**Background**

A rental firm supplies hotels, restaurants and care homes with indoor robots by the month. Its units are shoved, wiped down in a hurry and sent on to the next customer. It needs an enclosed cabinet food delivery robot, 1,500 a year.

**Goals**

- Carry up to four orders apart, each locked away until its own recipient is served. An order measures up to 125 mm wide, 350 mm deep and 230 mm high, and weighs up to 12.5 kg; the full load is 50 kg.
- Let staff join two neighbouring compartments without tools for one item 250 mm wide.
- Travel at 1.2 m/s and last a 10 hour shift, driving 30% of the time.
- Cross 15 mm sills and climb, descend and stand on 1 in 12 ramps, however the load is placed.
- Stop within 0.5 m from full speed, however the load is placed.
- Notice chair legs and feet on all sides.
- Let staff recover the orders when the battery is flat, and let one person push a dead robot aside.

**Constraints**

- With its doors shut, at most 460 mm wide, so that it passes a 600 mm aisle; at most 570 mm long and 1,150 mm high.
- Empty mass 55 kg.
- Protection IP43. Compartments must wipe clean.
- It charges at the firm's existing docks. Their two sprung contacts meet the robot's rear on its centre line, 66 and 102 mm above the floor, and give 29.4 V at 7 A.
- The depot must reach the drive and its electronics with hand tools, without emptying or dismantling the compartments.
- Factory cost at most €3,500, with tooling spread over four years.

## Design

**What a loaded corridor run demands**

Adding up the pieces gives about 60 kg empty, so I size for 110 kg laden. A 1 in 12 ramp is 4.8°. Its pull is 110 × 9.81 × sin 4.8° = 90 N, and rolling adds some 22 N. On two 150 mm wheels that is 4.2 N m each. The hub motors give 5 N m rated and 13 N m peak, and at 917°/s they run 1.2 m/s.

Spring-applied brakes of 10 N m hold 2 × 10 / 0.075 = 267 N, far above the ramp's pull. Tyre grip and weight shift will limit a stop, not brake torque.

**Four orders under 1,150 mm**

Four compartments in one column need 4 × 230 = 920 mm above a 282 mm base, which is already too high. Two tiers of two fit: the upper doors end at 899 mm and the screen at 1,027 mm. Each tier is one moulded tub with rounded corners, meant to wipe clean. A 3 mm divider slides in guides and pulls out by hand. Its front grip overlaps both doors, so either locked door keeps it in.

**A gap for the lidar**

A lidar on top would look over chair legs. Behind a window in the base front it would see only forward. So the cabinet stands on four 40 mm aluminium posts, and the lidar looks out through the 33 mm gap. Each front post, 184 mm away, hides about 40/184 rad, or 12°. Depth cameras in the base and brow, rear ultrasonic sensors and two downward sensors add to the view.

**Keeping weight on the driven wheels**

The payload nearly doubles the mass. Sprung drive wheels would press equally hard empty and full, and slip when full. Six fixed wheels would leave the driven pair hanging over a dip.

Instead, a rocker on each side carries the drive wheel behind its pivot and a fixed omni-wheel castor in front. The pivot is 88 mm from the drive axle and 70 mm from the front wheel, so the driven tyre takes 70/158 = 44% of the pivot's load at any payload while it rolls. Braking acts at the floor, 170 mm under the pivot, so each newton moves 170/158 = 1.1 N from the driven tyres to the front wheels. With 6.5° of nose-up swing, the front wheel can stand 158 × tan 6.5° = 18 mm above the driven one, enough for the sill. Omni wheels need no room to swivel, so they can stand far forward. Swivel castors carry the rear.

The rockers are folded 4 mm S355. With 450 N on the pivot, the front wheel takes 450 × 88 / 158 = 251 N. Where the inner rib ends, 40 mm behind that wheel, this bends the nose by 10 N m; on a section modulus of about 500 mm³ there, that is 20 MPa standing; braking and sill blows have to be added. Each turns in two bronze bushes on a ground 12 mm shaft. Dampers catch a nod and rubber buffers end the travel.

**Doors out of the guest's way**

A flap hinged at the bottom would lie between robot and guest. Each bay gets a curved side-hinged door instead. Its free edge, 231 mm from the hinge, ends about 147 mm beyond the cabinet's side at 100°.

The hinge axis lies behind the jamb, and gooseneck steel arms reach round it. A gearmotor 32 mm wide won't fit on that axis: 192 + 16 = 208 mm, outside the 206 mm half width. It sits 42 mm further back, and a 14 mm crank and a link of equal-angle motion turn the door.

A door taken at 1 kg, with its centre 150 mm out, needs 0.12 N m on the ramp against 1.2 N m rated. The controller reads motor current and reverses a blocked door; a clutch slips at 2.5 N m.

**Locked without power, opened without power**

A spring drops a 6 mm bolt through a striker on each door, and a solenoid draws it. For a flat battery, a key in the back pulls four wires. A quarter turn on a 9 mm lever draws 9 × √2 = 12.7 mm, which covers slack and the 10 mm stroke. The doors then open against their clutches. A straight pull forward on the free edge has a lever of 191 mm, so it takes 2.5 / 0.191 = 13 N.

No fingertip enters the 2 mm seam, so each door has a finger recess at mid height, 10 mm deep. The door leaves its mould at 45°, and the recess's lip leans with it. At a friction of 0.3 the finger must press 0.54 N toward the free edge for each newton forward, so the first pull takes 2.5 / (0.166 − 0.54 × 0.124) = 25 N. After that the free edge stands proud and can be gripped.

The lower locks hang under the loaded shelf. The shelf is 3 mm steel with a spot-welded 3 mm doubler at its nose; I expect up to 0.9 mm of sag there.

**Energy and wiring**

I budget 88 W driving and 14 W waiting: 0.3 × 88 + 0.7 × 14 = 36 W. A 24 V, 15 Ah pack holds 360 Wh, or 10 hours before motor losses.

The brakes need current to release, and a flat pack has cut out. So a reserve battery of 24 V and 0.7 Ah feeds them while the release button is held. The two draw 0.8 A, so it lasts 0.7 / 0.8 = 0.9 hours.

The stop button cuts the drive relay, the driver's enable and the brake coils. Power rises through the left rear post and data through the right. Door motors and locks stand still, so no cable crosses a door hinge. The hub motors' leads loop round the rocker tails.

**Tooling for 6,000 robots**

The cost limit decides the split between mouldings and sheet. Skins, doors and tubs are injection-moulded ABS: thermoformed ones would save on tools but need trimming and bonded bosses on every set. The moulds ask for draft, even walls and cored bosses.

The plates of frame and chassis are laser-cut steel, the roof plate aluminium, and most of them are folded. They need no press tools, only bend radii, tabs and clinch nuts where sheet is too thin to tap. One lower-door mould serves both sides, because that door works turned over. One hinge leaf serves all four doors. Motors, locks, castors, sensors and computers are bought.

**Building it, and taking it apart in the depot**

Rear castors, battery box, power board and reserve battery go on the bottom plate. The rockers are built on the bench and hung under the cover plate, which is lowered onto pillars. The base shell follows. The cabinet frame rises on its posts; then come the front shell, top, doors, tubs from behind, and the rear shell.

For repair, the rear contact cover comes off first and gives access to the plugs. Twelve foot screws and two trunk plugs then release the cabinet whole. With six deck screws and the lamps' plugs out, the base shell lifts off the drive. The battery comes out downward through a hatch with four screws, with the robot on a stand.

**Check against the brief**

- Orders: met; each bay clears about 140 × 380 × 260 mm.
- Joined compartments: met for size, with 305 mm between the tub's steps, but the floor guide leaves an 8 mm ridge under a wide item and must be sunk into the floor.
- Load of 50 kg: to be tested.
- Speed: met by the motors' rated speed.
- Shift: missed; the budget gives 10 hours with no reserve, and counts the wheels at a bare 22 × 1.2 = 26 W. A larger pack or a lower draw has to be worked out, then tested.
- Sills: missed from a crawl with the load at the back. To climb 15 mm, the 75 mm rear castors need 30 / 22.5 = 1.33 times their load as push. The motors' peak, 2 × 13 / 0.075 = 347 N, covers 260 N; The push acts at the pivot, 132.5 mm above their axles, and so eases them, but with 50 kg centred 100 mm behind the drive axle and some 45 kg of empty body over it they still carry (490 × 188 + 440 × 88) / (254 + 1.33 × 132.5) = 304 N. Larger castors and a run-up must be worked out, then tested laden, from a crawl up to 0.5 m/s.
- Ramps: the motors suffice; grip uphill with all 50 kg at the back is to be tested. So is standing nose-down with all 50 kg forward; I expect about 5°, almost no margin. Both rockers must move forward, or it tips when braking there; how far has to be worked out, and it costs grip uphill. The base must lengthen with them, because the front wheels have only some 15 mm ahead of them and swing (170 − 62.5) × sin 6.5° = 12 mm forward; whether the 570 − 514 = 56 mm allowed is enough is to be checked.
- Stopping: missed with all 50 kg in the front halves, where I expect 0.65 m and a nod past the buffers. With the load centred I expect 0.4 m, to be tested. If the brakes take 0.1 s to bite, 0.12 m is gone and 0.38 m is left, less than those 0.4 m, so the rockers' new place must also allow 1.2² / (2 × 0.38) = 1.9 m/s² without tipping. It lightens the driven tyres, and such a stop takes another 110 × 1.9 × 170 / 158 = 225 N off them, of which the weight shift gives only part back, so their grip with all 50 kg at the back has to be worked out, and the stop tested so too.
- Sensing: missed for feet close beside the robot, where only the lidar looks, some 265 mm up. Both sides must get low infrared sensors. So must the rear, whose ultrasonic ones are blind over some 200 mm, and the front: there the lower camera looks up, and the upper one sees down to 35 + 25 = 60° and meets the floor only 925 / tan 60° = 534 mm ahead. How many sensors, how low and on which ports has to be worked out; the navigation computer's ports are all in use. Chair legs are to be tested, with the posts' blind sectors.
- Flat battery: the key draws the bolts. The pull at the finger recesses is to be tested. Pushing is met: a held button frees the wheels, on the reserve battery once the pack has cut out, and on the level some 22 N of rolling drag is left.
- Size: met at 413 × 514 × 1,027 mm over skirt, trim and contacts, before the base lengthens.
- Mass: missed, at about 60 kg. Windows in shelf, roof and side frames and aluminium posts help. So does the roof plate, which bears no orders: in 2 mm aluminium it weighs 0.8 kg, where steel would weigh 2.3 kg. But the steel frame costs weight. The other level plates must become aluminium too, all but the shelf, which at its present thickness would sag three times as far over the lower locks. Thickness, saving and price have to be worked out, and the saving must also cover what the other changes add.
- IP43: to be tested for the top and sides of the electrics. The underside is open to a 1 mm wire, so the 4 is missed; the electrics there need closed housings, tested for heat.
- Cleaning: to be tested; the tubs are moulded in one piece, but guides, screw bosses, notches at the mouth and a vent can hold dirt, and those that do must be smoothed or closed.
- Dock: met for place; contact strips centred at 66 and 102 mm. The pack doesn't quite fill: it needs all 29.4 V, and two charging diodes take some of it. Low-loss transistor switches must replace them.
- Depot access: met with the bays empty, when the cabinet weighs about 30 kg and two people lift it off. Missed with the bays full, which takes a hoist. The posts run through the base shell's deck, so the deck must stay and the walls come off forward and back under the standing cabinet, which costs two moulds. Whether a key then reaches the wheel driver's screws is to be checked.
- Cost: not costed; parts, labour and tooling must be summed before release. Folded sheet, the shared door mould and the common hinge leaf serve it.

The model below has none of the changes that this list still asks for. I hold back its release for all of them, first the rockers and the low sensors.

design.py (build123d, millimetres) builds the pieces and their assembly, and ends with product, the parts list, where each made piece names the folder of its shop programs. Its other words: bodies: what moves as one, the first standing still; joins: how the copies of a body hold; joints: a tree, each at 0 in the pose drawn; stops: copies that meet at the end of a range; loops: pins that close a linkage; followers: pushed along until they touch; rolls: how it runs on the floor; cables: drawn only; order: each copy with the way it comes from, and how far; show: about six seconds of the product at work; along: threaded on before the wire is fixed; carries: the load of its use; yearly: how many are made in a year; spec: the ratings, loads, sizes and flows of such a product; drives: what moves each axis; tools: tool points with their payload. Part 1 of 4:

FILE: design.py
from functools import cache
from math import asin, atan2, cos, degrees, hypot, radians, sin, tan

from build123d import *


# ================================================================ Sizes
# Plan of base and cabinet: straight sides, round corners, bowed ends
HALF_W, HALF_L, CORNER_R, SIDE_Y = 206, 255.5, 140, 108
PLAN = (HALF_W, HALF_L, CORNER_R, SIDE_Y)
WALL, DRAFT = 3, 0.6  # mouldings
INSIDE_R, WELL_R, ROOT_R = WALL / 2, 1, 0.7  # their inside corners: between walls, at screw wells, and at ribs and bosses
SHUT_OFF = 3  # the lean of edges where a mould's halves shut on each other
SHEET, PLATE, HEAVY, THICK = 2, 3, 4, 6  # steel stock
CLEAR = {3: 3.4, 4: 4.5, 5: 5.5, 6: 6.6}  # clearance holes by screw size
LOOSE = 5.2  # for M4, where a large moulding's shrinkage must be taken up
CLINCH = {3: 4.2, 4: 5.4, 6: 8.7}  # holes of the clinch nuts that stand wherever sheet is thinner than its screw

# Heights
GLOW_Z, SKIRT_Z, DECK_Z, CABINET_Z, CREASE_Z, CAP_Z = 30, 44, 249, 282, 933, 950
DOOR_Z, DOOR_H, TIER, SEAM = 301, 294, 304, 2
DOOR_TOP, DOOR_MID = DOOR_Z + DOOR_H, DOOR_Z + DOOR_H / 2

# Base shell
SKIRT_OUT, DECK_EDGE_R, RECESS_EDGE_R = 0.6, 3.5, 6
FASCIA_PLAN, FASCIA_Y, LEDGE_Z, LEDGE_R, APRON, APRON_BLEND = (201, 222, 108, 105), -176, 150, 34, 38, 25
BUMPER_Y, BUMPER_OUT = 150, 1.5
TRIM_W, TRIM_T = 25, 0.8
EDGE_BREAK = 0.3  # on the cut edges that a hand meets
BASE_TRIM_ANGLE, BASE_TRIM_Z, BASE_TRIM_TOP, BASE_TRIM_R, BASE_TRIM_INSET = 77, 114, 245, 65, 1.8
BAR_X, BAR_Y, BAR_H, FRONT_BAR_Z, REAR_BAR_Z = 104, -122, 10.5, 92, 219
BAR_PULL, BAR_TAB_ANGLE, BAR_TAB_W, BAR_TAB_INSET, BAR_TAB_Z = 45, 23, 5, 6.3, -3  # a corner light is fed on a tab behind it, beside its lamp
LOW_WINDOW, LOW_WINDOW_Z, LOW_WINDOW_T = (80, 15), 165, 1.8
LOW_WINDOW_GATE, LOW_WINDOW_PIP = (35, -236, 167), 2  # it is fed on a pip behind one end, out of the camera's view
POST_D, POST_X, POST_Y, POST_GAP = 40, 178, 130, 0.7
LIDAR_D, LIDAR_Y, LIDAR_TOP = 46, -178, 279
GLOW_INSET, GLOW_TOP = (2.7, 9), 48
DECK_SCREWS = [(x, y) for x in (-85, 85) for y in (-80, 45, 170)]
SONAR_D, SONAR_X, SONAR_Z = 16, 48, 160
DOCK, DOCK_H, DOCK_Z, DOCK_Y, DOCK_SCREW_X, DOCK_SCREW_Z = (176, 160), 16, 132, 255, 68, (84, 196)
CONTACT, CONTACT_Z, CONTACT_PITCH, CONTACT_SCREW_X = (104, 14, 3), 84, 36, 40
CONTACT_BUSH, CONTACT_FLANGE, TERMINAL_T, WAVE_T, MESH_T = (6, WALL + 0.1), (9, 1.5), 0.8, 0.5, 0.3

# Chassis
BOTTOM_Z, COVER_Z = 32, 218
BOTTOM_TOP, COVER_TOP = BOTTOM_Z + HEAVY, COVER_Z + HEAVY
REAR_CASTER, FRONT_CASTER = (75, 22, 100, 20), (125, 42, 145, 0)  # wheel, tread, height and trail; the front ones have omni wheels, and don't swivel
REAR_CASTER_AT, FRONT_CASTER_AT, CASTER_HOLES, CASTER_H = (117, 146), (92, -158), 46, REAR_CASTER[2]
FRONT_CASTER_PLATE, FRONT_CASTER_HOLES, ROLLER, ROLLERS = (80, 62), (66, 46), (20, 28), 8
REAR_WELL, FRONT_WELL, FRONT_WELL_Y, DRIVE_WELL_Y = 120, 48, (-226, -76), (-91, 77)  # a rocker's wheels move fore and aft as it swings
BRIDGE_IN, BRIDGE_OUT, BRIDGE_TOP, BRIDGE_WAY, BRIDGE_NOTCH = 86, 206, CASTER_H + PLATE, (-32, 70), (140, 93)
BRIDGE_SCREWS = [(-100, 67), (0, 67), (100, 67), (-45, 225), (45, 225)]
PILLAR_D, PILLAR_X, PILLAR_Y, PILLAR_TAP, PILLAR_L = 16, 172, 102, 16, COVER_Z - BRIDGE_TOP
BACK_PILLAR, NOSE_PILLAR, FRONT_PILLAR_L = (105, 192), (0, -125), COVER_Z - BOTTOM_TOP
POST_BORE, POST_SPIGOT, POST_SPIGOT_H, POST_SCREW_R, POST_TAP, POST_L = 17, 20, 2.5, 15.5, 15, CABINET_Z - COVER_TOP  # the bore passes a trunk's plug, 15.3 across its corners
POST_HEAD_ANGLES, POST_FOOT_ANGLES, DRIVER_HOLE = (-120, 0, 120), (-65, 0, 65), 12  # a post's screws, from the way inboard; those of its foot are reached from under the robot
BATTERY, BATTERY_PLAY, PAD_FREE, PAD_FITTED = (150, 110, 104), 1, 10, 7
BOX_TOP = BOTTOM_Z + BATTERY[2] + PAD_FITTED + SHEET
HATCH, HATCH_OPENING, HATCH_SCREWS = (160, 120), (152, 112), [(x, y) for x in (-88, 88) for y in (-18, 50)]
BOX_SCREWS = [(x, y) for x in (-90, 90) for y in (-35, 35)]
DRIVER_Y, DRIVER_HOLES = -18, (118, 60)
SOCKET, SOCKET_AT, SOCKET_SCREW_X, SOCKET_NOSE = (32, 14, 10), (-44, 43), 21, (28, 10, 15)  # the battery's blind-mate socket
POLE_D, POLE_PITCH, POLE_DEPTH = 4, 12, 9
RESERVE = (30, 58, 52)  # the reserve battery stands on the caster bridge, between the nuts of the right caster
COMPUTER_HOLES, NAV_Y, DISPLAY_COMPUTER_Y = (120, 44), 150, -100
POWER_BOARD, POWER_BOARD_Y, DOOR_BOARD, DOOR_BOARD_Y = (150, 100), 146, (130, 84), 30
BOARD_T, BOARD_MARGIN, STANDOFF_H, STANDOFF_D = 1.6, 6, 10, 4.2
LIDAR_SCREW_X, IMU_SCREW_X, FLOOR_SENSOR_Y = 33, 17, (-222, 188)

# The boards' plugs: the way the mouth faces, and the place along that edge
FRONT, REAR, LEFT, RIGHT = (0, -1), (0, 1), (-1, 0), (1, 0)
POWER_PLUGS = {
    "battery": (FRONT, -53), "drive": (FRONT, -18), "computer": (FRONT, 30), "cabinet": (LEFT, 14), "charge": (REAR, 20), "glow": (REAR, -20),
    "left sonar": (REAR, -48), "right sonar": (REAR, 48), "left front bar": (LEFT, -33), "right front bar": (RIGHT, -33), "left rear bar": (LEFT, 32), "right rear bar": (RIGHT, 32),
    "brakes": (FRONT, 0), "enable": (FRONT, 13), "status": (FRONT, 47), "reserve": (RIGHT, 0),
}
FUSE_PEG = (-55.75, -19.6)
DOOR_PLUGS = {
    "trunk": (REAR, -40), "power button": (REAR, -18), "stop": (REAR, 0), "release": (REAR, 18), "link": (FRONT, 0),
    **{f"{tier} {side} {what}": (edge, along) for side, edge in (("left", LEFT), ("right", RIGHT))
       for tier, what, along in (("upper", "door", -21), ("lower", "door", -5.5), ("lower", "lamp", 12), ("upper", "lamp", 22))},
    **{f"{tier} {side} lock": (FRONT, s * along) for side, s in (("left", -1), ("right", 1)) for tier, along in (("lower", 20), ("upper", 38))},
}

# Drive wheels and their suspension
WHEEL_D, WHEEL_W, TRACK, AXLE_D, AXLE_FLATS = 150, 46, 340, 16, 14
AXLE_Z = WHEEL_D / 2
PIVOT_Y, PIVOT_Z, NOSE_UP, NOSE_DOWN = -88, 170, 6.5, 7
ROCKER_X, ROCKER_Y, ROCKER_Z, ROCKER_RIB, EAR_R, EAR_HALF = (80, 142), (-193, 58), FRONT_CASTER[2], 18, 13, 30
ROCKER_TOP = ROCKER_Z + HEAVY
SHAFT_STOCK, SHAFT_TAP, PIVOT_BUSH, PIVOT_FLANGE, PIVOT_PLAY = 12, 16, (16, 10), (22, 2), 0.3
PIVOT_X = (ROCKER_X[0] - PIVOT_FLANGE[1] - PIVOT_PLAY, ROCKER_X[1] + PIVOT_FLANGE[1] + PIVOT_PLAY)
SHAFT_GROUND, SHAFT_L = SHAFT_STOCK - 0.04, PIVOT_X[1] - PIVOT_X[0]
HANGER_X = (PIVOT_X[0], PIVOT_X[1] + HEAVY)  # their backs; both feet point inboard
HANGER, HANGER_SCREWS = (96, 26), (70, 17)  # length and reach of its foot; pitch and place of its screws
CARRIER, CARRIER_X, CARRIER_SCREWS, CARRIER_TAP = (38, 50), 123, [(x, y) for x in (-11, 4) for y in (-15, 15)], 14
CLAMP_HOLES, CLAMP_NIP, CLAMP_TAP = (22, 35), 0.3, 16
BUFFER, BUFFER_STUD, NOSE_STOP, TAIL_STOP, STOP_TAP = (25, 10), 10, (FRONT_CASTER_AT[0], -178), (111, 40), 14
STOP_POST_L, TAIL_POST_L = (  # the rocker meets a buffer's far edge at the end of its swing; its wheels are still free 2.5 degrees further on
    round(COVER_Z - BUFFER[1] - PIVOT_Z + (PIVOT_Z - ROCKER_TOP) / cos(radians(swing)) - (abs(y - PIVOT_Y) + BUFFER[0] / 2) * tan(radians(swing)), 1)
    for (_, y), swing in ((NOSE_STOP, NOSE_UP), (TAIL_STOP, NOSE_DOWN)))
DAMPER_AT, DAMPER_D, DAMPER_L, DAMPER_STROKE, DAMPER_NUT = (120, FRONT_CASTER_AT[1]), 14, 70, 12, (19, 5)
PLUNGER_D, PLUNGER_CAP, PISTON, PISTON_Z = 4, (10, 6), (8, 4), 6
DAMPER_Z = ROCKER_TOP + PLUNGER_CAP[1] + DAMPER_STROKE

# Cabinet skin
SHELL_WALL, JAMB_ANGLE, DOOR_ANGLE, DOOR_R, EDGE_ANGLE = 4.7, 75.2, 73.6, 60, 61
PANEL, PANEL_Y, PANEL_Z, PANEL_R, PANEL_GAP, PANEL_T = (216, 560), 8, 621, 30, 0.8, 2.5
PANEL_MAGNETS, PANEL_PINS, PANEL_PIN_Y, MAGNET = (168, 400), 520, 55, (10, 4)
SCOOP, SCOOP_Z, EYE, EYE_TILT, EYE_T = (54, 23), 918.8, (48, 12), 35, 2
EYE_PLANE = Plane((0, -246.5, 925), (1, 0, 0), (0, -cos(radians(EYE_TILT)), -sin(radians(EYE_TILT))))
LOW_EYE_PLANE = Plane((0, -237, 160), (1, 0, 0), (0, -cos(radians(APRON)), sin(radians(APRON))))
LUG_X, LUG_Y, LUG_T, LUG_FLOAT, LUG_SLEEVE = 100, -226, 3.2, 1.5, (7, 4.2, 6.5)  # the upper lugs slide on sleeves as the shell grows
RAIL_LIP = (260, 15, 2.7)  # the middle rail lies on the shelf by this lip: width, inset and thickness
SEAL_T, REAR_WELL_T, SHELL_DRAFT = 7, 4, 0.52
SHELL_PAD_Y, SHELL_PAD_Z, SHELL_PAD_H = (50, 100), (320, 908.5), 11
CAP_SLOPE, CAP_EDGE_R = 43, 10

# Cabinet frame and liners
FLOOR_TOP, FRAME_X, FRAME_TOP, TAB_GAP = CABINET_Z + PLATE, 197, 926, 60
LINER_Z, LINER_H, LINER_WALL, LINER_HALF_W, LINER_INSET, LINER_DRAFT = 300, 296.5, 3.3, 186.2, 16, 0.55
LINER_FRONT, LINER_BACK, LINER_STEP, LINER_VENT = -245, 215, (160.5, 547), 7
LINER_R, LINER_STEP_R, ARM_NOTCH, ARM_NOTCH_Y = 6, 3, 7, -110
SHELF_RAIL, SHELF_RAIL_Y = (300, 20, PLATE), (50, 175)
DOUBLER_INSET, DOUBLER_BACK, DOUBLER_ARCH, DOUBLER_HOLE = 18, -36, (250, 320, 50), 10
SHELF_TOP = LINER_Z + TIER - SHELF_RAIL[2]
ROOF_Z = LINER_Z + 2 * TIER - SHEET
ROOF_TOP = ROOF_Z + SHEET
TAB_SCREW_Y, TAB_SCREW_UP, TAB_H = (-88, -46, 46, 88), 11, 18
RAIL, RAIL_Y, RAIL_SCREW_X = (300, 20, LINER_Z - FLOOR_TOP, 2), (-180, 0, 175), 120
BRACE_Y, BRACE_W, BRACE_SCREWS = LINER_BACK + 3, 160, [(-28, 233), (28, 233)]
LINER_SCREWS = [(x, DOOR_MID + z) for x in (-45, 45) for z in (-90, 90)]
REAR_SCREWS = [(x, z) for x in (-62, 62) for z in (330, 605, 880)]
GUIDE, GUIDE_Y, DIVIDER_T, DIVIDER_FRONT = (430, 6, 8, 1.2), -20, 3, -241
NOSE, NOSE_LEG = (268, 20, 2), (10, 1.2)  # the divider's nose lies 9 behind each door of its tier
LAMP, LAMP_X, LAMP_Y, LAMP_HOLE, LAMP_PLUG, LAMP_PLUG_AT = (10, 300, 3), 100, 30, 9, (6, 18, 5), (116, 535)
CAP_SCREWS = [(s * x, y) for s in (-1, 1) for x, y in ((174, -150), (166, 0), (166, 160))]  # over the liner's steps: a key reaches them through doors, side panels and back

# Doors and their drives
HINGE, CRANK_AT, CRANK_R, CRANK_ANGLE, DOOR_SWING = (192, -126), (180.5, -84), 14, -125, 100
LINK_L, LINK_W = hypot(HINGE[0] - CRANK_AT[0], HINGE[1] - CRANK_AT[1]), 9
DOOR_PULL, DOOR_RIB, DOOR_SCREW_U, DOOR_SCREW_Z, LEAF_REACH, LEAF_H = 45, 11, (2, 18), 85, 124, 216
FINGER, FINGER_R, FINGER_AT, FINGER_DEPTH = (20, 40), 8, (-118, 50), 10  # the finger recess, at mid height, so that it also serves a door turned over
RIB_ENDS, JAMB_RELIEF = (48, 68), 22.3  # the door is cut back inside to this radius about its hinge, and passes the jamb with 2.2
HINGE_PIN_D, LINK_PIN_D, SHAFT_D, SHAFT_FLAT, END_PLAY, PIN_HEAD = 5, 4, 8, 3.5, 0.2, 1.2
BUSH_D, BUSH_NIP, BUSH_COLLAR, BUSH_H, LEAF_PLAY = 8, 0.16, 11, 7, 0.6
ARM_Z = DOOR_MID + LEAF_H / 2 - PLATE
BRACKET_LOW, BRACKET_HIGH = DOOR_MID - LEAF_H / 2 - BUSH_H, DOOR_MID + LEAF_H / 2 + BUSH_H + LEAF_PLAY
BRACKET_Y, BRACKET_SCREWS = (-117.5, -50), [(-96, 355), (-62, 355), (-96, 515), (-62, 515)]
MOTOR_Z, MOTOR_HOLES = BRACKET_HIGH + SHEET, [(x, y) for x in (-9, 9) for y in (-9, 24)]
TAIL_R, TAIL_ANGLE, SWITCH, SWITCH_Y, SWITCH_Z = 8.5, 165, (10, 18, 6), -67, 545  # the crank's tail passes the switch with 2.2

# Door locks: under shelf and roof, near the free edges; a bolt drops through a striker on the door
LOCK_X, LOCK_Y, LOCK_H, LOCK_SCREWS = (28, 68), (-233, -197), 27, [(36, -204), (60, -204)]
LOCK_TOP = SHELF_TOP - PLATE
PACKER_T = ROOF_Z - LOCK_TOP - TIER
BOLT_AT, BOLT_D, BOLT_L, BOLT_STROKE, LOCK_SLOT, LOCK_JAW, LOCK_LEAD = (sum(LOCK_X) / 2, -222), 6, 15, 10, (2.5, 11), 14, 2
STRIKER_W, STRIKER_REACH, STRIKER_TOP, STRIKER_H, STRIKER_SCREW_Z = 16, 22, 578, 36, (563, 549)  # a drawn bolt clears it by 3.5; a full upper tier sinks the lower locks by 0.9 at most

# Release by hand: a key in the back draws all four bolts by pull wires. Each door then gives to 25 N at its finger recess, and once ajar to 13 N at its free edge, on its gearmotor's clutch
KEY_Y, KEY_Z, KEY_SWING, KEY_HOLE = 250, 690, 90, 23.5
BARREL_D, BARREL_FLATS, BARREL_L, BARREL_HEAD, BARREL_NUT, PLUG_D, PLUG_SQUARE = 19, 16, 18, (22, 5), (22, 4), 13, 7
KEY_BRACKET, KEY_FOOT, KEY_SCREWS = (44, 56), 16, [(0, KEY_Z + z) for z in (-40, 40)]
LEVER_R, LEVER_W, LEVER_Y = 9, 12, KEY_Y - BARREL_L - 1  # a quarter turn takes up 2.7 of slack and the bolts' stroke
WIRE_D, WIRE_X, WIRE_Z, CONDUIT_D, CONDUIT_X, FERRULE_D = 1, 34, 591, 3, (5, 11), 3.2

# Head
SCREEN, SCREEN_R, SCREEN_TILT, RIM_H, RIM_FLARE, RIM_LIP, GLASS_T = (254, 180), 20, 18, 10, 18, 2.5, 2
SCREEN_PLANE = Plane((0, -95, 999), (1, 0, 0), (0, -sin(radians(SCREEN_TILT)), cos(radians(SCREEN_TILT))))
HEAD_FOOT, HEAD_FOOT_Y, HEAD_FOOT_R, HEAD_LAND = (290, 254), -79, 42, 1
LCD, HEAD_FLANGE, RIM_HOLES = (228, 150), 3.5, (242, 100)
HEAD_SCREWS = [(x, y) for x in (-90, 90) for y in (-174, 32)]
BUTTONS, BUTTONS_Y, BUTTONS_Z, BUTTON_D, BUTTON_PITCH, BUTTON_HOLES = (180, 60), 165, CAP_Z + 1.4, 16, 32, (168, 48)
BUTTONS_R, PANEL_HOLE, BUTTON_OPENING, UPSTAND_T, GASKET_T, HEAD_OPENING, HEAD_UPSTAND, CAP_GATE = 8, 3.2, (156, 32), 2, 2, 150, 4, (0, 20)
GASKET_FITTED, RIM_GASKET, RIM_GASKET_OPENING, RIM_GASKET_HOLE, RIM_RIB, RIM_RIB_T = 1.4, (252, 170, 17), (229, 154, 4), 5.8, (234, 164, 8), 1.5
GATE_Y, GATE_PIP, GATE_POCKET, GATE_RIB = 87.5, 3, (4, 1.2), (2.2, 3.5)  # head and rim are fed between the rim's wall and its gasket

# Speakers, upright behind the rear shell
SPEAKER, SPEAKER_Y, SPEAKER_Z, SPEAKER_HOLES, SPEAKER_COLLAR, SPEAKER_GASKET = 52, 245.5, (790, 850), 42, (50, 46), (51, 45)
GRILLE_R, GRILLE_SLOT, GRILLE_PITCH = 21.3, 2.5, 5.5

SIDES = (-1, 1)
CENTRED = (Align.CENTER, Align.CENTER, Align.MIN)
HANGING = (Align.CENTER, Align.CENTER, Align.MAX)


# ================================================================ Shapes that several pieces share
def end_radius(shape=PLAN):
    half_w, half_l, r, side_y = shape
    rise = half_l - side_y - r
    return r + ((half_w - r) ** 2 + rise**2) / (2 * rise)


def blend_angle(shape=PLAN):
    """Where the bowed end runs into the corner, from straight ahead."""
    return degrees(asin((shape[0] - shape[2]) / (end_radius(shape) - shape[2])))


def swung(centre, r, angle):
    """A point r from a centre, at an angle from straight ahead toward the right."""
    return (centre[0] + r * sin(radians(angle)), centre[1] - r * cos(radians(angle)))


def on_corner(angle, inset=0.0, shape=PLAN):
    half_w, _, r, side_y = shape
    return swung((half_w - r, -side_y), r - inset, angle)


def plan(inset=0.0, z=0.0, shape=PLAN):
    """The body's outline, set in by inset, as a face at height z."""
    half_w, half_l, _, side_y = shape
    arc = [on_corner(a, inset, shape) for a in (blend_angle(shape), 45, 90)]
    edges = [Edge.make_three_point_arc(*[(sx * x, sy * y, z) for x, y in arc]) for sx in SIDES for sy in SIDES]
    for s in SIDES:
        edges.append(Edge.make_three_point_arc((-arc[0][0], s * arc[0][1], z), (0, s * (inset - half_l), z), (arc[0][0], s * arc[0][1], z)))
        edges.append(Edge.make_line((s * (half_w - inset), -side_y, z), (s * (half_w - inset), side_y, z)))
    face = Face(Wire.combine(edges)[0])
    return face if face.normal_at().Z > 0 else -face


@cache
def prism(inset, z0, z1, taper=0.0, shape=PLAN):
    with BuildPart() as p:
        extrude(plan(inset, z0, shape), z1 - z0, taper=taper)
    return p.part


def stack(*rows):
    """A body through outlines given as (inset, height)."""
    return Solid.make_loft([plan(inset, z).outer_wire() for inset, z in rows], ruled=True)


def block(x0=-400, x1=400, y0=-400, y1=400, z0=0, z1=1100):
    return Solid.make_box(x1 - x0, y1 - y0, z1 - z0, Plane((x0, y0, z0)))


def facing(angle, z=0.0):
    """An upright plane at the centre of the front right corner that looks out at that angle."""
    a = radians(angle)
    return Plane((*on_corner(0, CORNER_R), z), (cos(a), sin(a), 0), (sin(a), -cos(a), 0))


def front_view(y, z=0.0):
    return Plane((0, y, z), (1, 0, 0), (0, -1, 0))


def rear_view(y, z=0.0):
    return Plane((0, y, z), (-1, 0, 0), (0, 1, 0))


def level(z):
    return Plane.XY.offset(z)


def front_field(angle, z0, z1, top_r=0.0, bottom_r=0.0, x0=None):
    """A field of the front, out to that angle of the corners: both sides, or the right one from x0."""
    reach = CORNER_R * sin(radians(angle - EDGE_ANGLE))
    with BuildPart() as p:
        with BuildSketch(facing(EDGE_ANGLE).offset(-40)) as s:
            Polygon((-260, z0), (reach, z0), (reach, z1), (-260, z1), align=None)
            for r, k in ((top_r, -1), (bottom_r, 0)):
                if r:
                    fillet(s.vertices().group_by(Axis.X)[-1].sort_by(Axis.Y)[k], r)
        extrude(amount=220)
        split(bisect_by=Plane.YZ.offset(x0 or 0))
        if x0 is None:
            mirror(about=Plane.YZ)
    return p.part


def flange(root, out, up, width, height, t):
    """A square bend of inside radius t and its flange. root: the middle of the sheet's edge, on the face inside the bend."""
    with BuildPart() as p:
        with BuildSketch(Plane(root, out, Vector(out).cross(Vector(up)))):
            with Locations((0, t)):
                Circle(2 * t)
                Circle(t, mode=Mode.SUBTRACT)
                Rectangle(2 * t, 2 * t, align=(Align.MIN, Align.MAX), mode=Mode.INTERSECT)
            with Locations((t, t)):
                Rectangle(t, height - t, align=Align.MIN)
        extrude(amount=width / 2, both=True)
    return p.part


def holes(plane, points, d, depth=12):
    """Round holes about a plane, as one cutter."""
    with BuildPart() as p:
        with BuildSketch(plane):
            with Locations(*points):
                Circle(d / 2)
        extrude(amount=depth / 2, both=True)
    return p.part


def turned(*profile):
    """A round body about z from its half section (r, z)."""
    with BuildPart() as p:
        with BuildSketch(Plane.XZ):
            Polygon(*profile, align=None)
        revolve(axis=Axis.Z)
    return p.part


def cone(plane, points, d, length, taper=1.0):
    """Drafted bosses or cored holes, d across on the plane."""
    with BuildPart() as p:
        with Locations(plane):
            with Locations(*points):
                Cone(d / 2, d / 2 - length * tan(radians(taper)), length, align=CENTRED)
    return p.part


def wells(plane, points, length):
    """The room in screw wells whose floors lie on the plane."""
    with BuildPart() as p:
        add(cone(plane, points, 10, length, -1))
        fillet(p.faces().filter_by(plane).group_by(Axis(plane.origin, plane.z_dir))[0].edges(), WELL_R)
    return p.part


def crease(part, edge):
    """Whether the faces meet at an angle along this edge."""
    normals = [f.normal_at(edge @ 0.5) for f in part.faces() if edge in f.edges()]
    return normals[0].get_angle(normals[-1]) > 5


def grid(w, l, x=0.0, y=0.0):
    return [(x + sx * w / 2, y + sy * l / 2) for sx in SIDES for sy in SIDES]


def board_holes(size, y=0.0):
    return grid(size[0] - 2 * BOARD_MARGIN, size[1] - 2 * BOARD_MARGIN, y=y)


def mirrored(part):
    with BuildPart() as p:
        add(part.mirror(Plane.YZ))
    return p.part


def around(centre, r, angles):
    return [(centre[0] + r * cos(radians(a)), centre[1] + r * sin(radians(a))) for a in angles]


def both(*points):
    """Points of the right side, after their images on the left."""
    return [(s * x, y) for s in SIDES for x, y in points]


def post_screws(angles):
    return [p for x, y in POSTS for p in around((x, y), POST_SCREW_R, [a + 180 * (x > 0) for a in angles])]


POSTS, REAR_CASTERS, FRONT_CASTERS = grid(2 * POST_X, 2 * POST_Y), both(REAR_CASTER_AT), both(FRONT_CASTER_AT)
PILLARS, FRONT_PILLARS = both((PILLAR_X, PILLAR_Y), BACK_PILLAR), both((PILLAR_X, -PILLAR_Y)) + [NOSE_PILLAR]
REAR_CASTER_SCREWS = [p for x, y in REAR_CASTERS for p in grid(CASTER_HOLES, CASTER_HOLES, x, y)]
FRONT_CASTER_SCREWS = [p for x, y in FRONT_CASTERS for p in grid(*FRONT_CASTER_HOLES, x, y)]
POST_HEAD_SCREWS, POST_FOOT_SCREWS = post_screws(POST_HEAD_ANGLES), post_screws(POST_FOOT_ANGLES)
STOP_POSTS, DAMPERS = both(NOSE_STOP, TAIL_STOP), both(DAMPER_AT)
HANGER_BOLTS = both(*[(x - HANGER_SCREWS[1], PIVOT_Y + s * HANGER_SCREWS[0] / 2) for x in HANGER_X for s in SIDES])
DRIVER_SCREWS = grid(*DRIVER_HOLES, y=DRIVER_Y)
SOCKET_SCREWS = [(SOCKET_AT[0] + s * SOCKET_SCREW_X, SOCKET_AT[1]) for s in SIDES]
FLOOR_SENSOR_SCREWS = [(s * IMU_SCREW_X, y) for y in FLOOR_SENSOR_Y for s in SIDES]
FLOOR_RAIL_SCREWS = [(s * RAIL_SCREW_X, y) for y in RAIL_Y for s in SIDES]
LUGS = [(s * LUG_X, LUG_Y) for s in SIDES]
LOW_EYE_FOOT, EYE_FOOT = [(s * 18, -148) for s in SIDES], [(s * 18, -200) for s in SIDES]
SPEAKERS, SPEAKER_SEAT = [(0, z) for z in SPEAKER_Z], rear_view(SPEAKER_Y)
SPEAKER_SCREWS = [p for z in SPEAKER_Z for p in grid(SPEAKER_HOLES, SPEAKER_HOLES, y=z)]


# ================================================================ Base shell and what shows on it
def apron(depth):
    """The slope under the fascia, depth below its face."""
    return prism(depth / cos(radians(APRON)) - 8, LEDGE_Z - 8, LEDGE_Z + 90, APRON)


def recess_rim(body, wall):
    """The edges where the base's recess runs out into that wall."""
    front = [e for e in body.edges() if (e @ 0.5).Y < FASCIA_Y + 2 * WALL and LEDGE_Z - WALL < (e @ 0.5).Z < DECK_Z - WALL - 1]
    return [e for e in front if wall.shell().distance_to(e @ 0.5) < 0.02]


@cache
def base_body(wall=0.0):
    """The base's outer shape, or with a wall the room inside it."""
    with BuildPart() as fascia:
        add(prism(wall, 130, 310, 1, FASCIA_PLAN))
        add(apron(wall))
        fillet([e for e in fascia.edges() if 155 < e.center().Z < 200 and e.center().Y < -125 and abs(e.tangent_at().Z) < 0.5], APRON_BLEND + wall)
    with BuildPart() as recess:
        with BuildSketch(Plane.YZ) as s:
            Polygon((-300, LEDGE_Z - wall), (FASCIA_Y + wall, LEDGE_Z - wall), (FASCIA_Y + wall + 2, 300), (-300, 300), align=None)
            fillet(s.vertices().sort_by(Axis.X)[-2], LEDGE_R + wall)
        extrude(amount=HALF_W + 10, both=True)
        add(fascia.part, mode=Mode.SUBTRACT)
        if not wall:
            fillet([e for e in recess.edges(Select.NEW) if e.center().Z < DECK_Z], INSIDE_R)
    with BuildPart() as p:
        skirt = prism(wall - SKIRT_OUT, SKIRT_Z, DECK_Z - wall, DRAFT)
        add(skirt)
        add(recess.part, mode=Mode.SUBTRACT)
        if not wall:
            deck = p.part.fillet(DECK_EDGE_R, p.faces().sort_by(Axis.Z)[-1].edges())
            # upright land for the trim; the recess blends into it
            land = prism(BASE_TRIM_INSET, 0, 300)
            add(front_field(BASE_TRIM_ANGLE + 0.1, BASE_TRIM_Z - 0.3, DECK_Z + 5, bottom_r=BASE_TRIM_R) - land, mode=Mode.SUBTRACT)
            fillet(recess_rim(p.part, land), RECESS_EDGE_R)
            add(deck, mode=Mode.INTERSECT)
        else:
            fillet([e for e in recess_rim(p.part, skirt) if e.center().Z > LEDGE_Z + LEDGE_R], RECESS_EDGE_R - wall)
            fillet(p.faces().sort_by(Axis.Z)[-1].edges(), INSIDE_R)
        with BuildSketch(Plane.YZ):  # the raised band round the rear
            Polygon((BUMPER_Y + wall, SKIRT_Z), (300, SKIRT_Z), (300, LEDGE_Z), (BUMPER_Y + wall + 3, LEDGE_Z), align=None)
        add(extrude(amount=HALF_W + 10, both=True, mode=Mode.PRIVATE) & prism(wall - SKIRT_OUT - BUMPER_OUT, SKIRT_Z, LEDGE_Z - wall, DRAFT))
    return p.part


@cache
def bar_slot(grow=0.0):
    """The slot of the front right corner light, about z = 0; it opens outward."""
    h = BAR_H + 2 * grow
    with BuildPart() as p:
        with BuildSketch(front_view(-250)):
            with Locations((BAR_X - grow + 100, 0)):
                SlotOverall(200, h + 2)
        extrude(amount=-140, taper=0.7)
        with BuildSketch(Plane.YZ.offset(HALF_W + 5)):
            with Locations((BAR_Y + grow - 100, 0)):
                SlotOverall(200, h + 4)
        extrude(amount=-120, mode=Mode.INTERSECT)
    return p.part


BAR_PLACES = [Pos(0, 0, FRONT_BAR_Z), Pos(0, 0, FRONT_BAR_Z) * Rot(0, 180, 0), Pos(0, 0, REAR_BAR_Z) * Rot(180, 0, 0), Pos(0, 0, REAR_BAR_Z) * Rot(0, 0, 180)]


def low_window_prism(grow):
    with BuildPart() as p:
        with BuildSketch(front_view(-265, LOW_WINDOW_Z)):
            SlotOverall(LOW_WINDOW[0] + 2 * grow + 0.8, LOW_WINDOW[1] + 2 * grow + 0.8)
        extrude(amount=-40, taper=1)
    return p.part


def deck_wells():
    return wells(level(COVER_TOP + WALL), DECK_SCREWS, DECK_Z - COVER_TOP)


def make_base_shell():
    with BuildPart() as p:
        add(base_body())
        add(base_body(WALL), mode=Mode.SUBTRACT)
        add([at * bar_slot(0.1) for at in BAR_PLACES], mode=Mode.SUBTRACT)
        add(low_window_prism(0.15) - apron(LOW_WINDOW_T), mode=Mode.SUBTRACT)
        add(low_window_prism(-2), mode=Mode.SUBTRACT)
        add(holes(level(DECK_Z), POSTS, POST_D + 2 * POST_GAP, 2 * (WALL + INSIDE_R)), mode=Mode.SUBTRACT)
        add(holes(level(DECK_Z), [(0, LIDAR_Y)], LIDAR_D + 2, 2 * WALL), mode=Mode.SUBTRACT)
        # screw wells down to the cover plate
        add(cone(level(COVER_TOP), DECK_SCREWS, 14.5, DECK_Z - COVER_TOP - 1, -1))
        fillet(p.edges(Select.NEW), WELL_R)
        add(deck_wells(), mode=Mode.SUBTRACT)
        add(holes(level(COVER_TOP), DECK_SCREWS, LOOSE), mode=Mode.SUBTRACT)
        # service opening, which the contact carrier closes
        with BuildSketch(rear_view(HALF_L - 20, DOCK_Z)):
            RectangleRounded(DOCK[0] + 1, DOCK[1] + 1, 10.5)
        extrude(amount=30, taper=-1, mode=Mode.SUBTRACT)
    return p.part


def face_edges(trim, inset):
    """The cut edges round the face of a trim that lies at that inset."""
    face = prism(inset - TRIM_T, 0, CREASE_Z).shell()
    return [e for e in trim.edges() if face.distance_to(e @ 0.5) < 0.01 and crease(trim, e)]


def make_base_trim():
    with BuildPart() as p:
        add(prism(BASE_TRIM_INSET - TRIM_T, BASE_TRIM_Z, BASE_TRIM_TOP))
        add(prism(BASE_TRIM_INSET, 0, 300), mode=Mode.SUBTRACT)
        add(front_field(BASE_TRIM_ANGLE, BASE_TRIM_Z, 300, bottom_r=BASE_TRIM_R), mode=Mode.INTERSECT)
        add(front_field(BASE_TRIM_ANGLE - degrees(TRIM_W / CORNER_R), BASE_TRIM_Z + TRIM_W, 300, bottom_r=BASE_TRIM_R - TRIM_W), mode=Mode.SUBTRACT)
        fillet(face_edges(p.part, BASE_TRIM_INSET), EDGE_BREAK)
    return p.part


BAR_LAMP_INSET = WALL + 1.2
BAR_TAB_END = Plane((*on_corner(BAR_TAB_ANGLE, BAR_TAB_INSET), BAR_TAB_Z), facing(BAR_PULL).x_dir, facing(BAR_PULL).z_dir)


def make_light_bar():
    with BuildPart() as p:
        add(prism(-0.4, -20, 20))
        add(prism(BAR_LAMP_INSET, -20, 20), mode=Mode.SUBTRACT)
        add(bar_slot(), mode=Mode.INTERSECT)
        with BuildSketch(BAR_TAB_END):  # its foot is level with the bar's lowest edge
            Rectangle(BAR_TAB_W, BAR_H, align=(Align.CENTER, Align.MAX))
        add(extrude(amount=BAR_LAMP_INSET, taper=-SHUT_OFF, mode=Mode.PRIVATE) & prism(BAR_LAMP_INSET, p.part.bounding_box().min.Z, 0))
    return p.part


def make_low_window():
    with BuildPart() as p:
        add(low_window_prism(0))
        add(apron(0), mode=Mode.INTERSECT)
        add(apron(LOW_WINDOW_T), mode=Mode.SUBTRACT)
        add(cone(Plane(LOW_WINDOW_GATE, z_dir=(0, -1, 0)), [(0, 0)], LOW_WINDOW_PIP, 10, -SHUT_OFF) & apron(LOW_WINDOW_T / 2))
    return p.part


DOCK_DEPTH = DOCK_Y - BRIDGE_OUT - 2 * PLATE
DOCK_SCREWS = [(s * DOCK_SCREW_X, z - DOCK_Z) for z in DOCK_SCREW_Z for s in SIDES]
DOCK_SEAT = rear_view(DOCK_Y - DOCK_DEPTH, DOCK_Z)
CONTACT_SCREWS = grid(2 * CONTACT_SCREW_X, CONTACT_PITCH, y=CONTACT_Z - DOCK_Z)
SONARS = [(s * SONAR_X, SONAR_Z - DOCK_Z) for s in SIDES]
CARRIER_VENT_Y = DOCK_SCREW_Z[1] - DOCK_Z - 3


def carrier_body(wall=0.0):
    with BuildPart() as p:
        with BuildSketch(level(-DOCK_H)):
            RectangleRounded(DOCK[0] - 2 * wall, DOCK[1] - 2 * wall, 10 - wall)
        extrude(amount=DOCK_H - wall, taper=1)
        if wall:
            fillet(p.faces().sort_by(Axis.Z)[-1].edges(), INSIDE_R)
    return p.part


def carrier_wells():
    return wells(level(WALL - DOCK_DEPTH), DOCK_SCREWS, DOCK_DEPTH)


def make_contact_carrier():
    """Rear cover over fuses, power board and navigation computer; it holds the charging contacts and the sonars. Its face is z = 0"""
    with BuildPart() as p:
        add(carrier_body())
        add(carrier_body(WALL), mode=Mode.SUBTRACT)
        add(cone(level(-DOCK_DEPTH), DOCK_SCREWS, 14.5, DOCK_DEPTH - 1, -1))
        fillet(p.edges(Select.NEW), WELL_R)
        add(carrier_wells(), mode=Mode.SUBTRACT)
        add(holes(level(-DOCK_DEPTH), DOCK_SCREWS, LOOSE), mode=Mode.SUBTRACT)
        add(holes(level(0), CONTACT_SCREWS, CONTACT_BUSH[0] + 0.3), mode=Mode.SUBTRACT)
        add(holes(level(0), SONARS, SONAR_D + 0.3), mode=Mode.SUBTRACT)
        with BuildSketch():  # warm air leaves here
            with Locations((0, CARRIER_VENT_Y)):
                with GridLocations(9, 0, 11, 1):
                    SlotOverall(20, 3, rotation=90)
        extrude(amount=-WALL, mode=Mode.SUBTRACT)
    return p.part


def make_contact():
    """Charging contact"""
    with BuildPart() as p:
        with BuildSketch():
            SlotOverall(*CONTACT[:2])
        extrude(amount=CONTACT[2])
        with Locations(*[(s * CONTACT_SCREW_X, 0, CONTACT[2]) for s in SIDES]):
            CounterSinkHole(CLEAR[3] / 2, 3.36, counter_sink_angle=90)
    return p.part


def make_contact_bush():
    """Longer than the wall is thick: the screw clamps contact, bush and terminal metal to metal"""
    (d, length), (flange_d, t), bore = CONTACT_BUSH, CONTACT_FLANGE, CLEAR[3] / 2
    return turned((bore, 0), (flange_d / 2, 0), (flange_d / 2, t), (d / 2, t), (d / 2, t + length - 0.3), (d / 2 - 0.3, t + length), (bore, t + length))


# ================================================================ Chassis
def make_bottom_plate():
    with BuildPart() as p:
        with BuildSketch(level(BOTTOM_Z)):
            add(plan(GLOW_INSET[1]))
            with Locations(*REAR_CASTERS):
                Circle(REAR_WELL / 2, mode=Mode.SUBTRACT)
            with Locations(*both((FRONT_CASTER_AT[0], sum(FRONT_WELL_Y) / 2))):
                RectangleRounded(FRONT_WELL, FRONT_WELL_Y[1] - FRONT_WELL_Y[0], 15, mode=Mode.SUBTRACT)
            with Locations(*both((TRACK / 2 + 14, sum(DRIVE_WELL_Y) / 2))):
                RectangleRounded(80, DRIVE_WELL_Y[1] - DRIVE_WELL_Y[0], 6, mode=Mode.SUBTRACT)
            with Locations(*both((CARRIER_X + 8, 0))):  # a key reaches the axle clamps here
                RectangleRounded(CARRIER[0] + 14, CARRIER[1], 3, mode=Mode.SUBTRACT)
            RectangleRounded(*HATCH_OPENING, 2, mode=Mode.SUBTRACT)
            with Locations(*grid(2 * POST_X - POST_SCREW_R - 6, 2 * POST_Y)):  # and the posts' foot screws here
                RectangleRounded(2 * DRIVER_HOLE, POST_D, DRIVER_HOLE / 2 - 1, mode=Mode.SUBTRACT)
            with Locations(*[(0, y) for y in FLOOR_SENSOR_Y]):
                Circle(DRIVER_HOLE / 2, mode=Mode.SUBTRACT)
        extrude(amount=HEAVY)
        add(holes(level(BOTTOM_Z), FRONT_PILLARS, CLEAR[6]), mode=Mode.SUBTRACT)
        add(holes(level(BOTTOM_Z), BOX_SCREWS, CLEAR[4]), mode=Mode.SUBTRACT)
        add(holes(level(BOTTOM_Z), BRIDGE_SCREWS + HATCH_SCREWS, 4), mode=Mode.SUBTRACT)
        add(holes(level(BOTTOM_Z), FLOOR_SENSOR_SCREWS, 3), mode=Mode.SUBTRACT)
    return p.part


def make_battery_hatch():
    """Carries the battery, which draws out of its socket downward."""
    with BuildPart() as p:
        with BuildSketch(level(BOTTOM_Z - SHEET)):
            RectangleRounded(*HATCH, 10)
            with Locations(*[(0, y) for _, y in HATCH_SCREWS[:2]]):
                SlotCenterToCenter(2 * HATCH_SCREWS[-1][0], 13)
            with Locations(*HATCH_SCREWS):
                Circle(CLEAR[4] / 2, mode=Mode.SUBTRACT)
        extrude(amount=SHEET)
    return p.part


def make_cover_plate():
    tab_y = DOCK_SEAT.origin.Y - 2 * HEAVY
    with BuildPart() as p:
        with BuildSketch(level(COVER_Z)):
            add(plan(8, shape=FASCIA_PLAN))
            with Locations((0, FASCIA_Y + 10)):
                Rectangle(500, 500, align=(Align.CENTER, Align.MIN))
            add(plan(8), mode=Mode.INTERSECT)
            with Locations((0, -70)):
                RectangleRounded(96, 80, 15, mode=Mode.SUBTRACT)
            with Locations((0, 66)):
                RectangleRounded(130, 80, 15, mode=Mode.SUBTRACT)
            with Locations((0, tab_y)):
                Rectangle(2 * DOCK_SCREW_X + 32, 60, align=(Align.CENTER, Align.MIN), mode=Mode.SUBTRACT)
        extrude(amount=HEAVY)
        for s in SIDES:  # tabs for the contact carrier
            add(flange((s * DOCK_SCREW_X, tab_y, COVER_Z), (0, 1, 0), (0, 0, -1), 20, COVER_Z - DOCK_SCREW_Z[1] + 8, HEAVY))
        add(holes(DOCK_SEAT, DOCK_SCREWS[2:], 4), mode=Mode.SUBTRACT)
        top = level(COVER_TOP)
        add(holes(top, PILLARS + FRONT_PILLARS + STOP_POSTS + HANGER_BOLTS, CLEAR[6]), mode=Mode.SUBTRACT)
        add(holes(top, DAMPERS, DAMPER_D + 0.5), mode=Mode.SUBTRACT)
        add(holes(top, POST_FOOT_SCREWS, CLEAR[5]), mode=Mode.SUBTRACT)
        add(holes(top, POSTS, POST_SPIGOT + 0.3), mode=Mode.SUBTRACT)
        add(holes(top, DECK_SCREWS + LOW_EYE_FOOT + grid(*COMPUTER_HOLES, y=NAV_Y), 4), mode=Mode.SUBTRACT)
        add(holes(top, [(s * x, y) for s in SIDES for x, y in ((LIDAR_SCREW_X, LIDAR_Y), (IMU_SCREW_X, 0))], 3), mode=Mode.SUBTRACT)
    return p.part

def make_caster_bridge():
    """Stands on the bottom plate over the two rear casters."""
    leg = CASTER_H - BOTTOM_TOP - 2 * PLATE
    with BuildPart() as p:
        with BuildSketch(level(CASTER_H)):
            add(plan(12))
            with Locations((0, BRIDGE_IN)):
                Rectangle(500, BRIDGE_OUT - BRIDGE_IN, align=(Align.CENTER, Align.MIN), mode=Mode.INTERSECT)
            with Locations(*both((BRIDGE_NOTCH[0] + 40, BRIDGE_NOTCH[1] - 20))):  # room for the drive wheels as they rise
                RectangleRounded(80, 40, 3, mode=Mode.SUBTRACT)
        extrude(amount=PLATE)
        for y, way, width in ((BRIDGE_IN, -1, 260), (BRIDGE_OUT, 1, 164)):
            add(flange((0, y, CASTER_H), (0, way, 0), (0, 0, -1), width, leg, PLATE))
            add(flange((0, y + way * 2 * PLATE, CASTER_H - leg), (0, 0, -1), (0, way, 0), width, 20, PLATE))
        top = level(BRIDGE_TOP)
        add(holes(level(BOTTOM_TOP), BRIDGE_SCREWS, CLEAR[4]), mode=Mode.SUBTRACT)
        add(holes(top, REAR_CASTER_SCREWS, CLINCH[6]), mode=Mode.SUBTRACT)
        add(holes(top, PILLARS, CLEAR[6]), mode=Mode.SUBTRACT)
        add(holes(top, [(x, y) for x, y in POST_FOOT_SCREWS if y > 0], DRIVER_HOLE), mode=Mode.SUBTRACT)
        add(holes(top, board_holes(POWER_BOARD, POWER_BOARD_Y), STANDOFF_D), mode=Mode.SUBTRACT)
        add(holes(DOCK_SEAT, DOCK_SCREWS[:2], CLINCH[4], 2 * PLATE), mode=Mode.SUBTRACT)
        add(holes(front_view(BRIDGE_IN - PLATE), [BRIDGE_WAY], POST_BORE), mode=Mode.SUBTRACT)  # takes a grommet, as the posts do
    return p.part


def tapped_rod(d, length, depth):
    """A round bar with chamfered ends, tapped M6 at each; the drill goes 4 further."""
    end = [(0, depth + 5.5), (2.5, depth + 4), (2.5, depth), (3, depth), (3, 0), (d / 2 - 0.5, 0), (d / 2, 0.5)]
    return turned(*end, *[(r, length - z) for r, z in reversed(end)])


def make_pillar():
    with BuildPart() as p:
        add(tapped_rod(PILLAR_D, PILLAR_L, PILLAR_TAP))
    return p.part


def make_front_pillar():
    with BuildPart() as p:
        add(tapped_rod(PILLAR_D, FRONT_PILLAR_L, PILLAR_TAP))
    return p.part


def make_post():
    with BuildPart() as p:
        Cylinder(POST_D / 2, POST_L, align=CENTRED)
        with Locations((0, 0, POST_L / 2)):  # a pilot at each end
            Cylinder(POST_SPIGOT / 2, POST_L + 2 * POST_SPIGOT_H)
        chamfer([e for e in p.edges().filter_by(GeomType.CIRCLE) if e.radius > POST_D / 2 - 1 or not -1 < e.arc_center.Z < POST_L + 1], 0.5)
        Hole(POST_BORE / 2)  # cable way
        blind = turned((0, 0), (2.5, 0), (2.5, -POST_TAP), (2.1, -POST_TAP), (2.1, -POST_TAP - 4.25), (0, -POST_TAP - 5.5))  # tapped M5 at both ends
        for angles, end in ((POST_HEAD_ANGLES, Pos(0, 0, POST_L)), (POST_FOOT_ANGLES, Rot(180, 0, 0))):
            with Locations(*around((0, 0), POST_SCREW_R, angles)):
                add(end * blind, mode=Mode.SUBTRACT)
    return p.part


def make_battery_box():
    x, y, under = BATTERY[0] / 2 + BATTERY_PLAY - SHEET, BATTERY[1] / 2 + BATTERY_PLAY - SHEET, BOX_TOP - SHEET
    wall = under - BOTTOM_TOP - 2 * SHEET
    with BuildPart() as p:
        with BuildSketch(level(under)):
            Rectangle(2 * x, 2 * y)
        extrude(amount=SHEET)
        for s in SIDES:
            add(flange((s * x, 0, under), (s, 0, 0), (0, 0, -1), 2 * y - 8, wall, SHEET))
            add(flange((s * (x + 2 * SHEET), 0, under - wall), (0, 0, -1), (s, 0, 0), 2 * y - 8, 20, SHEET))
            add(flange((0, s * y, under), (0, s, 0), (0, 0, -1), 70, 20, SHEET))
        add(holes(level(BOTTOM_TOP), BOX_SCREWS, CLINCH[4]), mode=Mode.SUBTRACT)
        add(holes(level(BOTTOM_TOP), HATCH_SCREWS, CLEAR[5]), mode=Mode.SUBTRACT)  # clear the tips of the hatch's screws
        add(holes(level(BOX_TOP), DRIVER_SCREWS, CLINCH[4]), mode=Mode.SUBTRACT)
        add(holes(level(BOX_TOP), SOCKET_SCREWS, CLINCH[3]), mode=Mode.SUBTRACT)
        with BuildSketch(level(under)):
            with Locations(SOCKET_AT):
                RectangleRounded(SOCKET_NOSE[0] + 2, SOCKET_NOSE[1] + 2, 3)
        extrude(amount=SHEET, mode=Mode.SUBTRACT)
    return p.part


def eye_bracket(seat, floor, foot, screw_x):
    """A strip with one bend: its foot lies on a floor or under a ceiling, and a camera sits on its face at the plane seat."""
    side = 1 if seat.origin.Z > floor else -1
    tip = seat.origin + seat.y_dir * 10 * side - seat.z_dir * SHEET / 2
    knee = tip - seat.y_dir * (tip.Z - floor - side * SHEET / 2) / seat.y_dir.Z
    with BuildPart() as p:
        with BuildSketch(Plane.YZ):
            with BuildLine():
                FilletPolyline((tip.Y, tip.Z), (knee.Y, knee.Z), (foot[0][1] + 8, knee.Z), radius=1.5 * SHEET)
            trace(line_width=SHEET)
        extrude(amount=28, both=True)
        add(holes(level(floor), foot, CLEAR[4], 3 * SHEET), mode=Mode.SUBTRACT)
        add(holes(seat, [(s * screw_x, 0) for s in SIDES], CLEAR[3], 3 * SHEET), mode=Mode.SUBTRACT)
    return p.part


LOW_EYE, HIGH_EYE, EYE_SCREW_X = (80, 18, 20), (60, 17, 12), 20  # the cameras' cases
LOW_EYE_SEAT = LOW_EYE_PLANE.offset(-LOW_EYE[2])
HIGH_EYE_PLANE = EYE_PLANE.offset(-3.5)
HIGH_EYE_SEAT = HIGH_EYE_PLANE.offset(-HIGH_EYE[2])


def make_low_camera_bracket():
    return eye_bracket(LOW_EYE_SEAT, COVER_Z, LOW_EYE_FOOT, EYE_SCREW_X)


def make_high_camera_bracket():
    return eye_bracket(HIGH_EYE_SEAT, ROOF_TOP, EYE_FOOT, EYE_SCREW_X)


def bare_board(size, *plugs):
    """With its screw holes, and the peg holes of its eight-way plugs."""
    with BuildPart() as p:
        with BuildSketch():
            Rectangle(*size)
            with Locations(*board_holes(size)):
                Circle(1.6, mode=Mode.SUBTRACT)
            for (nx, ny), along in plugs:
                with Locations(*[(nx * (size[0] / 2 - 4.7), along + s * 2.4) if nx else (along + s * 2.4, ny * (size[1] / 2 - 4.7)) for s in SIDES]):
                    Circle(1.5, mode=Mode.SUBTRACT)
        extrude(amount=BOARD_T)
    return p.part


def make_power_board():
    with BuildPart() as p:
        add(bare_board(POWER_BOARD, POWER_PLUGS["cabinet"], POWER_PLUGS["computer"]))
        with Locations(FUSE_PEG):
            Hole(1.2)
    return p.part


def make_door_board():
    return bare_board(DOOR_BOARD, DOOR_PLUGS["trunk"])


# ================================================================ Suspension
CLAMP_Z = AXLE_Z - AXLE_FLATS / 2
CARRIER_H, GROOVE_DEPTH, GROOVE_W = ROCKER_Z - CLAMP_Z - CLAMP_NIP, AXLE_FLATS - CLAMP_NIP, AXLE_D + 0.1
CARRIER_BOLTS = [(CARRIER_X + x, y) for x, y in CARRIER_SCREWS]


def make_right_rocker():
    """A channel that pivots on two ears. The wheel carrier hangs under its tail, and the front caster under its nose, which is wider inboard."""
    (x0, x1), (y0, y1), (caster_x, caster_y) = ROCKER_X, ROCKER_Y, FRONT_CASTER_AT
    rib, foot = ROCKER_TOP + ROCKER_RIB, PIVOT_Y - EAR_HALF
    with BuildPart() as p:
        with BuildSketch(level(ROCKER_Z)) as s:
            inboard, pad = caster_x - FRONT_CASTER_PLATE[0] / 2 - 4, foot - HEAVY - 2
            Polygon((x1 - 2 * HEAVY, y0), (x1 - 2 * HEAVY, y1), (x0 + 2 * HEAVY, y1), (x0 + 2 * HEAVY, pad), (inboard, pad), (inboard, y0), align=None)
            fillet(s.vertices().group_by(Axis.X)[0], 6)
        extrude(amount=HEAVY)
        for x, way, start in ((x0, -1, foot), (x1, 1, y0)):
            add(flange((x - way * 2 * HEAVY, (start + y1) / 2, ROCKER_TOP), (way, 0, 0), (0, 0, 1), y1 - start, ROCKER_RIB, HEAVY))
            with BuildSketch(side_view(x)) as s:
                Polygon((foot, rib), (PIVOT_Y + EAR_HALF, rib), (PIVOT_Y + EAR_R, PIVOT_Z + EAR_R), (PIVOT_Y - EAR_R, PIVOT_Z + EAR_R), align=None)
                fillet(s.vertices().group_by(Axis.Y)[-1], EAR_R)
            extrude(amount=HEAVY, dir=(-way, 0, 0))
            add(holes(side_view(x), [(PIVOT_Y, PIVOT_Z)], PIVOT_BUSH[0]), mode=Mode.SUBTRACT)
        add(holes(level(ROCKER_Z), grid(*FRONT_CASTER_HOLES, caster_x, caster_y), CLINCH[6]), mode=Mode.SUBTRACT)
        add(holes(level(ROCKER_Z), CARRIER_BOLTS, CLEAR[6]), mode=Mode.SUBTRACT)
    return p.part


def make_left_rocker():
    return mirrored(make_right_rocker())


def make_pivot_hanger():
    """An angle under the cover plate; two clamp a pivot shaft between them. The hole in its back is the origin, and the foot points along x."""
    (length, reach), (pitch, out), top = HANGER, HANGER_SCREWS, COVER_Z - PIVOT_Z
    with BuildPart() as p:
        with BuildSketch(Plane.YZ) as s:
            edge = [(EAR_R, -EAR_R), (length / 2, top - 24), (length / 2, top - 2 * HEAVY)]
            Polygon(*edge, *[(-y, z) for y, z in reversed(edge)], align=None)
            fillet(s.vertices().group_by(Axis.Y)[0], EAR_R)
            Circle(CLEAR[6] / 2, mode=Mode.SUBTRACT)
        extrude(amount=HEAVY, dir=(1, 0, 0))
        add(flange((HEAVY, 0, top - 2 * HEAVY), (0, 0, 1), (1, 0, 0), length, reach - HEAVY, HEAVY))
        add(holes(level(top), [(out, s * pitch / 2) for s in SIDES], CLINCH[6]), mode=Mode.SUBTRACT)
    return p.part


def make_pivot_shaft():
    with BuildPart() as p:
        add(tapped_rod(SHAFT_GROUND, SHAFT_L, SHAFT_TAP))
    return p.part


def make_stop_post():
    with BuildPart() as p:
        add(tapped_rod(PILLAR_D, STOP_POST_L, STOP_TAP))
    return p.part


def make_tail_post():
    with BuildPart() as p:
        add(tapped_rod(PILLAR_D, TAIL_POST_L, STOP_TAP))
    return p.part


def tapped_hole(d, pitch, depth):
    """A blind thread that goes down from z = 0; the drill goes 4 further."""
    core = (d - pitch) / 2
    return turned((0, 0), (d / 2, 0), (d / 2, -depth), (core, -depth), (core, -depth - 4), (0, -depth - 4 - core * tan(radians(20))))


def make_wheel_carrier():
    """It hangs groove downward: the weight bears on the groove's floor, and the clamp is screwed on from below."""
    with BuildPart() as p:
        Box(*CARRIER, CARRIER_H, align=CENTRED)
        with Locations((0, 0, CARRIER_H - GROOVE_DEPTH)):  # takes the hub motor's axle by its flats
            Box(CARRIER[0], GROOVE_W, GROOVE_DEPTH, align=CENTRED, mode=Mode.SUBTRACT)
        with Locations(*[(x, y, CARRIER_H) for x, y in grid(*CLAMP_HOLES)]):
            add(tapped_hole(5, 0.8, CLAMP_TAP), mode=Mode.SUBTRACT)
        with Locations(*CARRIER_SCREWS):
            add(Rot(180, 0, 0) * tapped_hole(6, 1, CARRIER_TAP), mode=Mode.SUBTRACT)
    return p.part


def make_axle_clamp():
    with BuildPart() as p:
        with BuildSketch():
            RectangleRounded(*CARRIER, 3)
            with Locations(*grid(*CLAMP_HOLES)):
                Circle(CLEAR[5] / 2, mode=Mode.SUBTRACT)
        extrude(amount=THICK)
    return p.part


# ================================================================ Cabinet frame
def side_view(x):
    return Plane.YZ.offset(x)


def frame_plate(z, t, cable_ways=True):
    """A level plate with two tabs bent up on each side; cables pass between and behind the tabs."""
    root, first, last = FRAME_X - 2 * t, TAB_GAP / 2, SIDE_Y - 5
    with BuildPart() as p:
        with BuildSketch(level(z)):
            add(plan(SHELL_WALL + 1))
            with Locations(*[(s * (root + 20), 0) for s in SIDES]):
                Rectangle(40, 2 * SIDE_Y + 4, mode=Mode.SUBTRACT)
            if cable_ways:
                with Locations(*[(s * HALF_W, y) for s in SIDES for y in (0, POST_Y + 8)]):
                    RectangleRounded(52, 2 * first - 4, 4, mode=Mode.SUBTRACT)
                with Locations(*[(s * HALF_W, SIDE_Y + 4) for s in SIDES]):
                    Rectangle(52, 14, mode=Mode.SUBTRACT)
        extrude(amount=t)
        for sx in SIDES:
            for sy in SIDES:
                add(flange((sx * root, sy * (first + last) / 2, z + t), (sx, 0, 0), (0, 0, 1), last - first, TAB_H, t))
            add(holes(side_view(sx * FRAME_X), [(y, z + t + TAB_SCREW_UP) for y in TAB_SCREW_Y], CLINCH[4]), mode=Mode.SUBTRACT)
    return p.part


def make_floor_plate():
    top = level(FLOOR_TOP)
    with BuildPart() as p:
        add(frame_plate(CABINET_Z, PLATE, cable_ways=False))
        add(holes(top, POSTS, POST_SPIGOT + 0.3), mode=Mode.SUBTRACT)
        add(holes(top, POST_HEAD_SCREWS, CLEAR[5]), mode=Mode.SUBTRACT)
        add(holes(top, FLOOR_RAIL_SCREWS + LUGS + BRACE_SCREWS, 3), mode=Mode.SUBTRACT)
    return p.part


def make_shelf():
    with BuildPart() as p:
        add(frame_plate(SHELF_TOP - PLATE, PLATE))
        add(block(y0=LINER_BACK - 8), mode=Mode.SUBTRACT)
        with BuildSketch(level(SHELF_TOP)):  # lightening windows
            with GridLocations(130, 100, 2, 3):
                RectangleRounded(100, 64, 15)
        extrude(amount=-PLATE, mode=Mode.SUBTRACT)
        add(holes(level(SHELF_TOP), both(*LOCK_SCREWS), CLEAR[4]), mode=Mode.SUBTRACT)
    return p.part
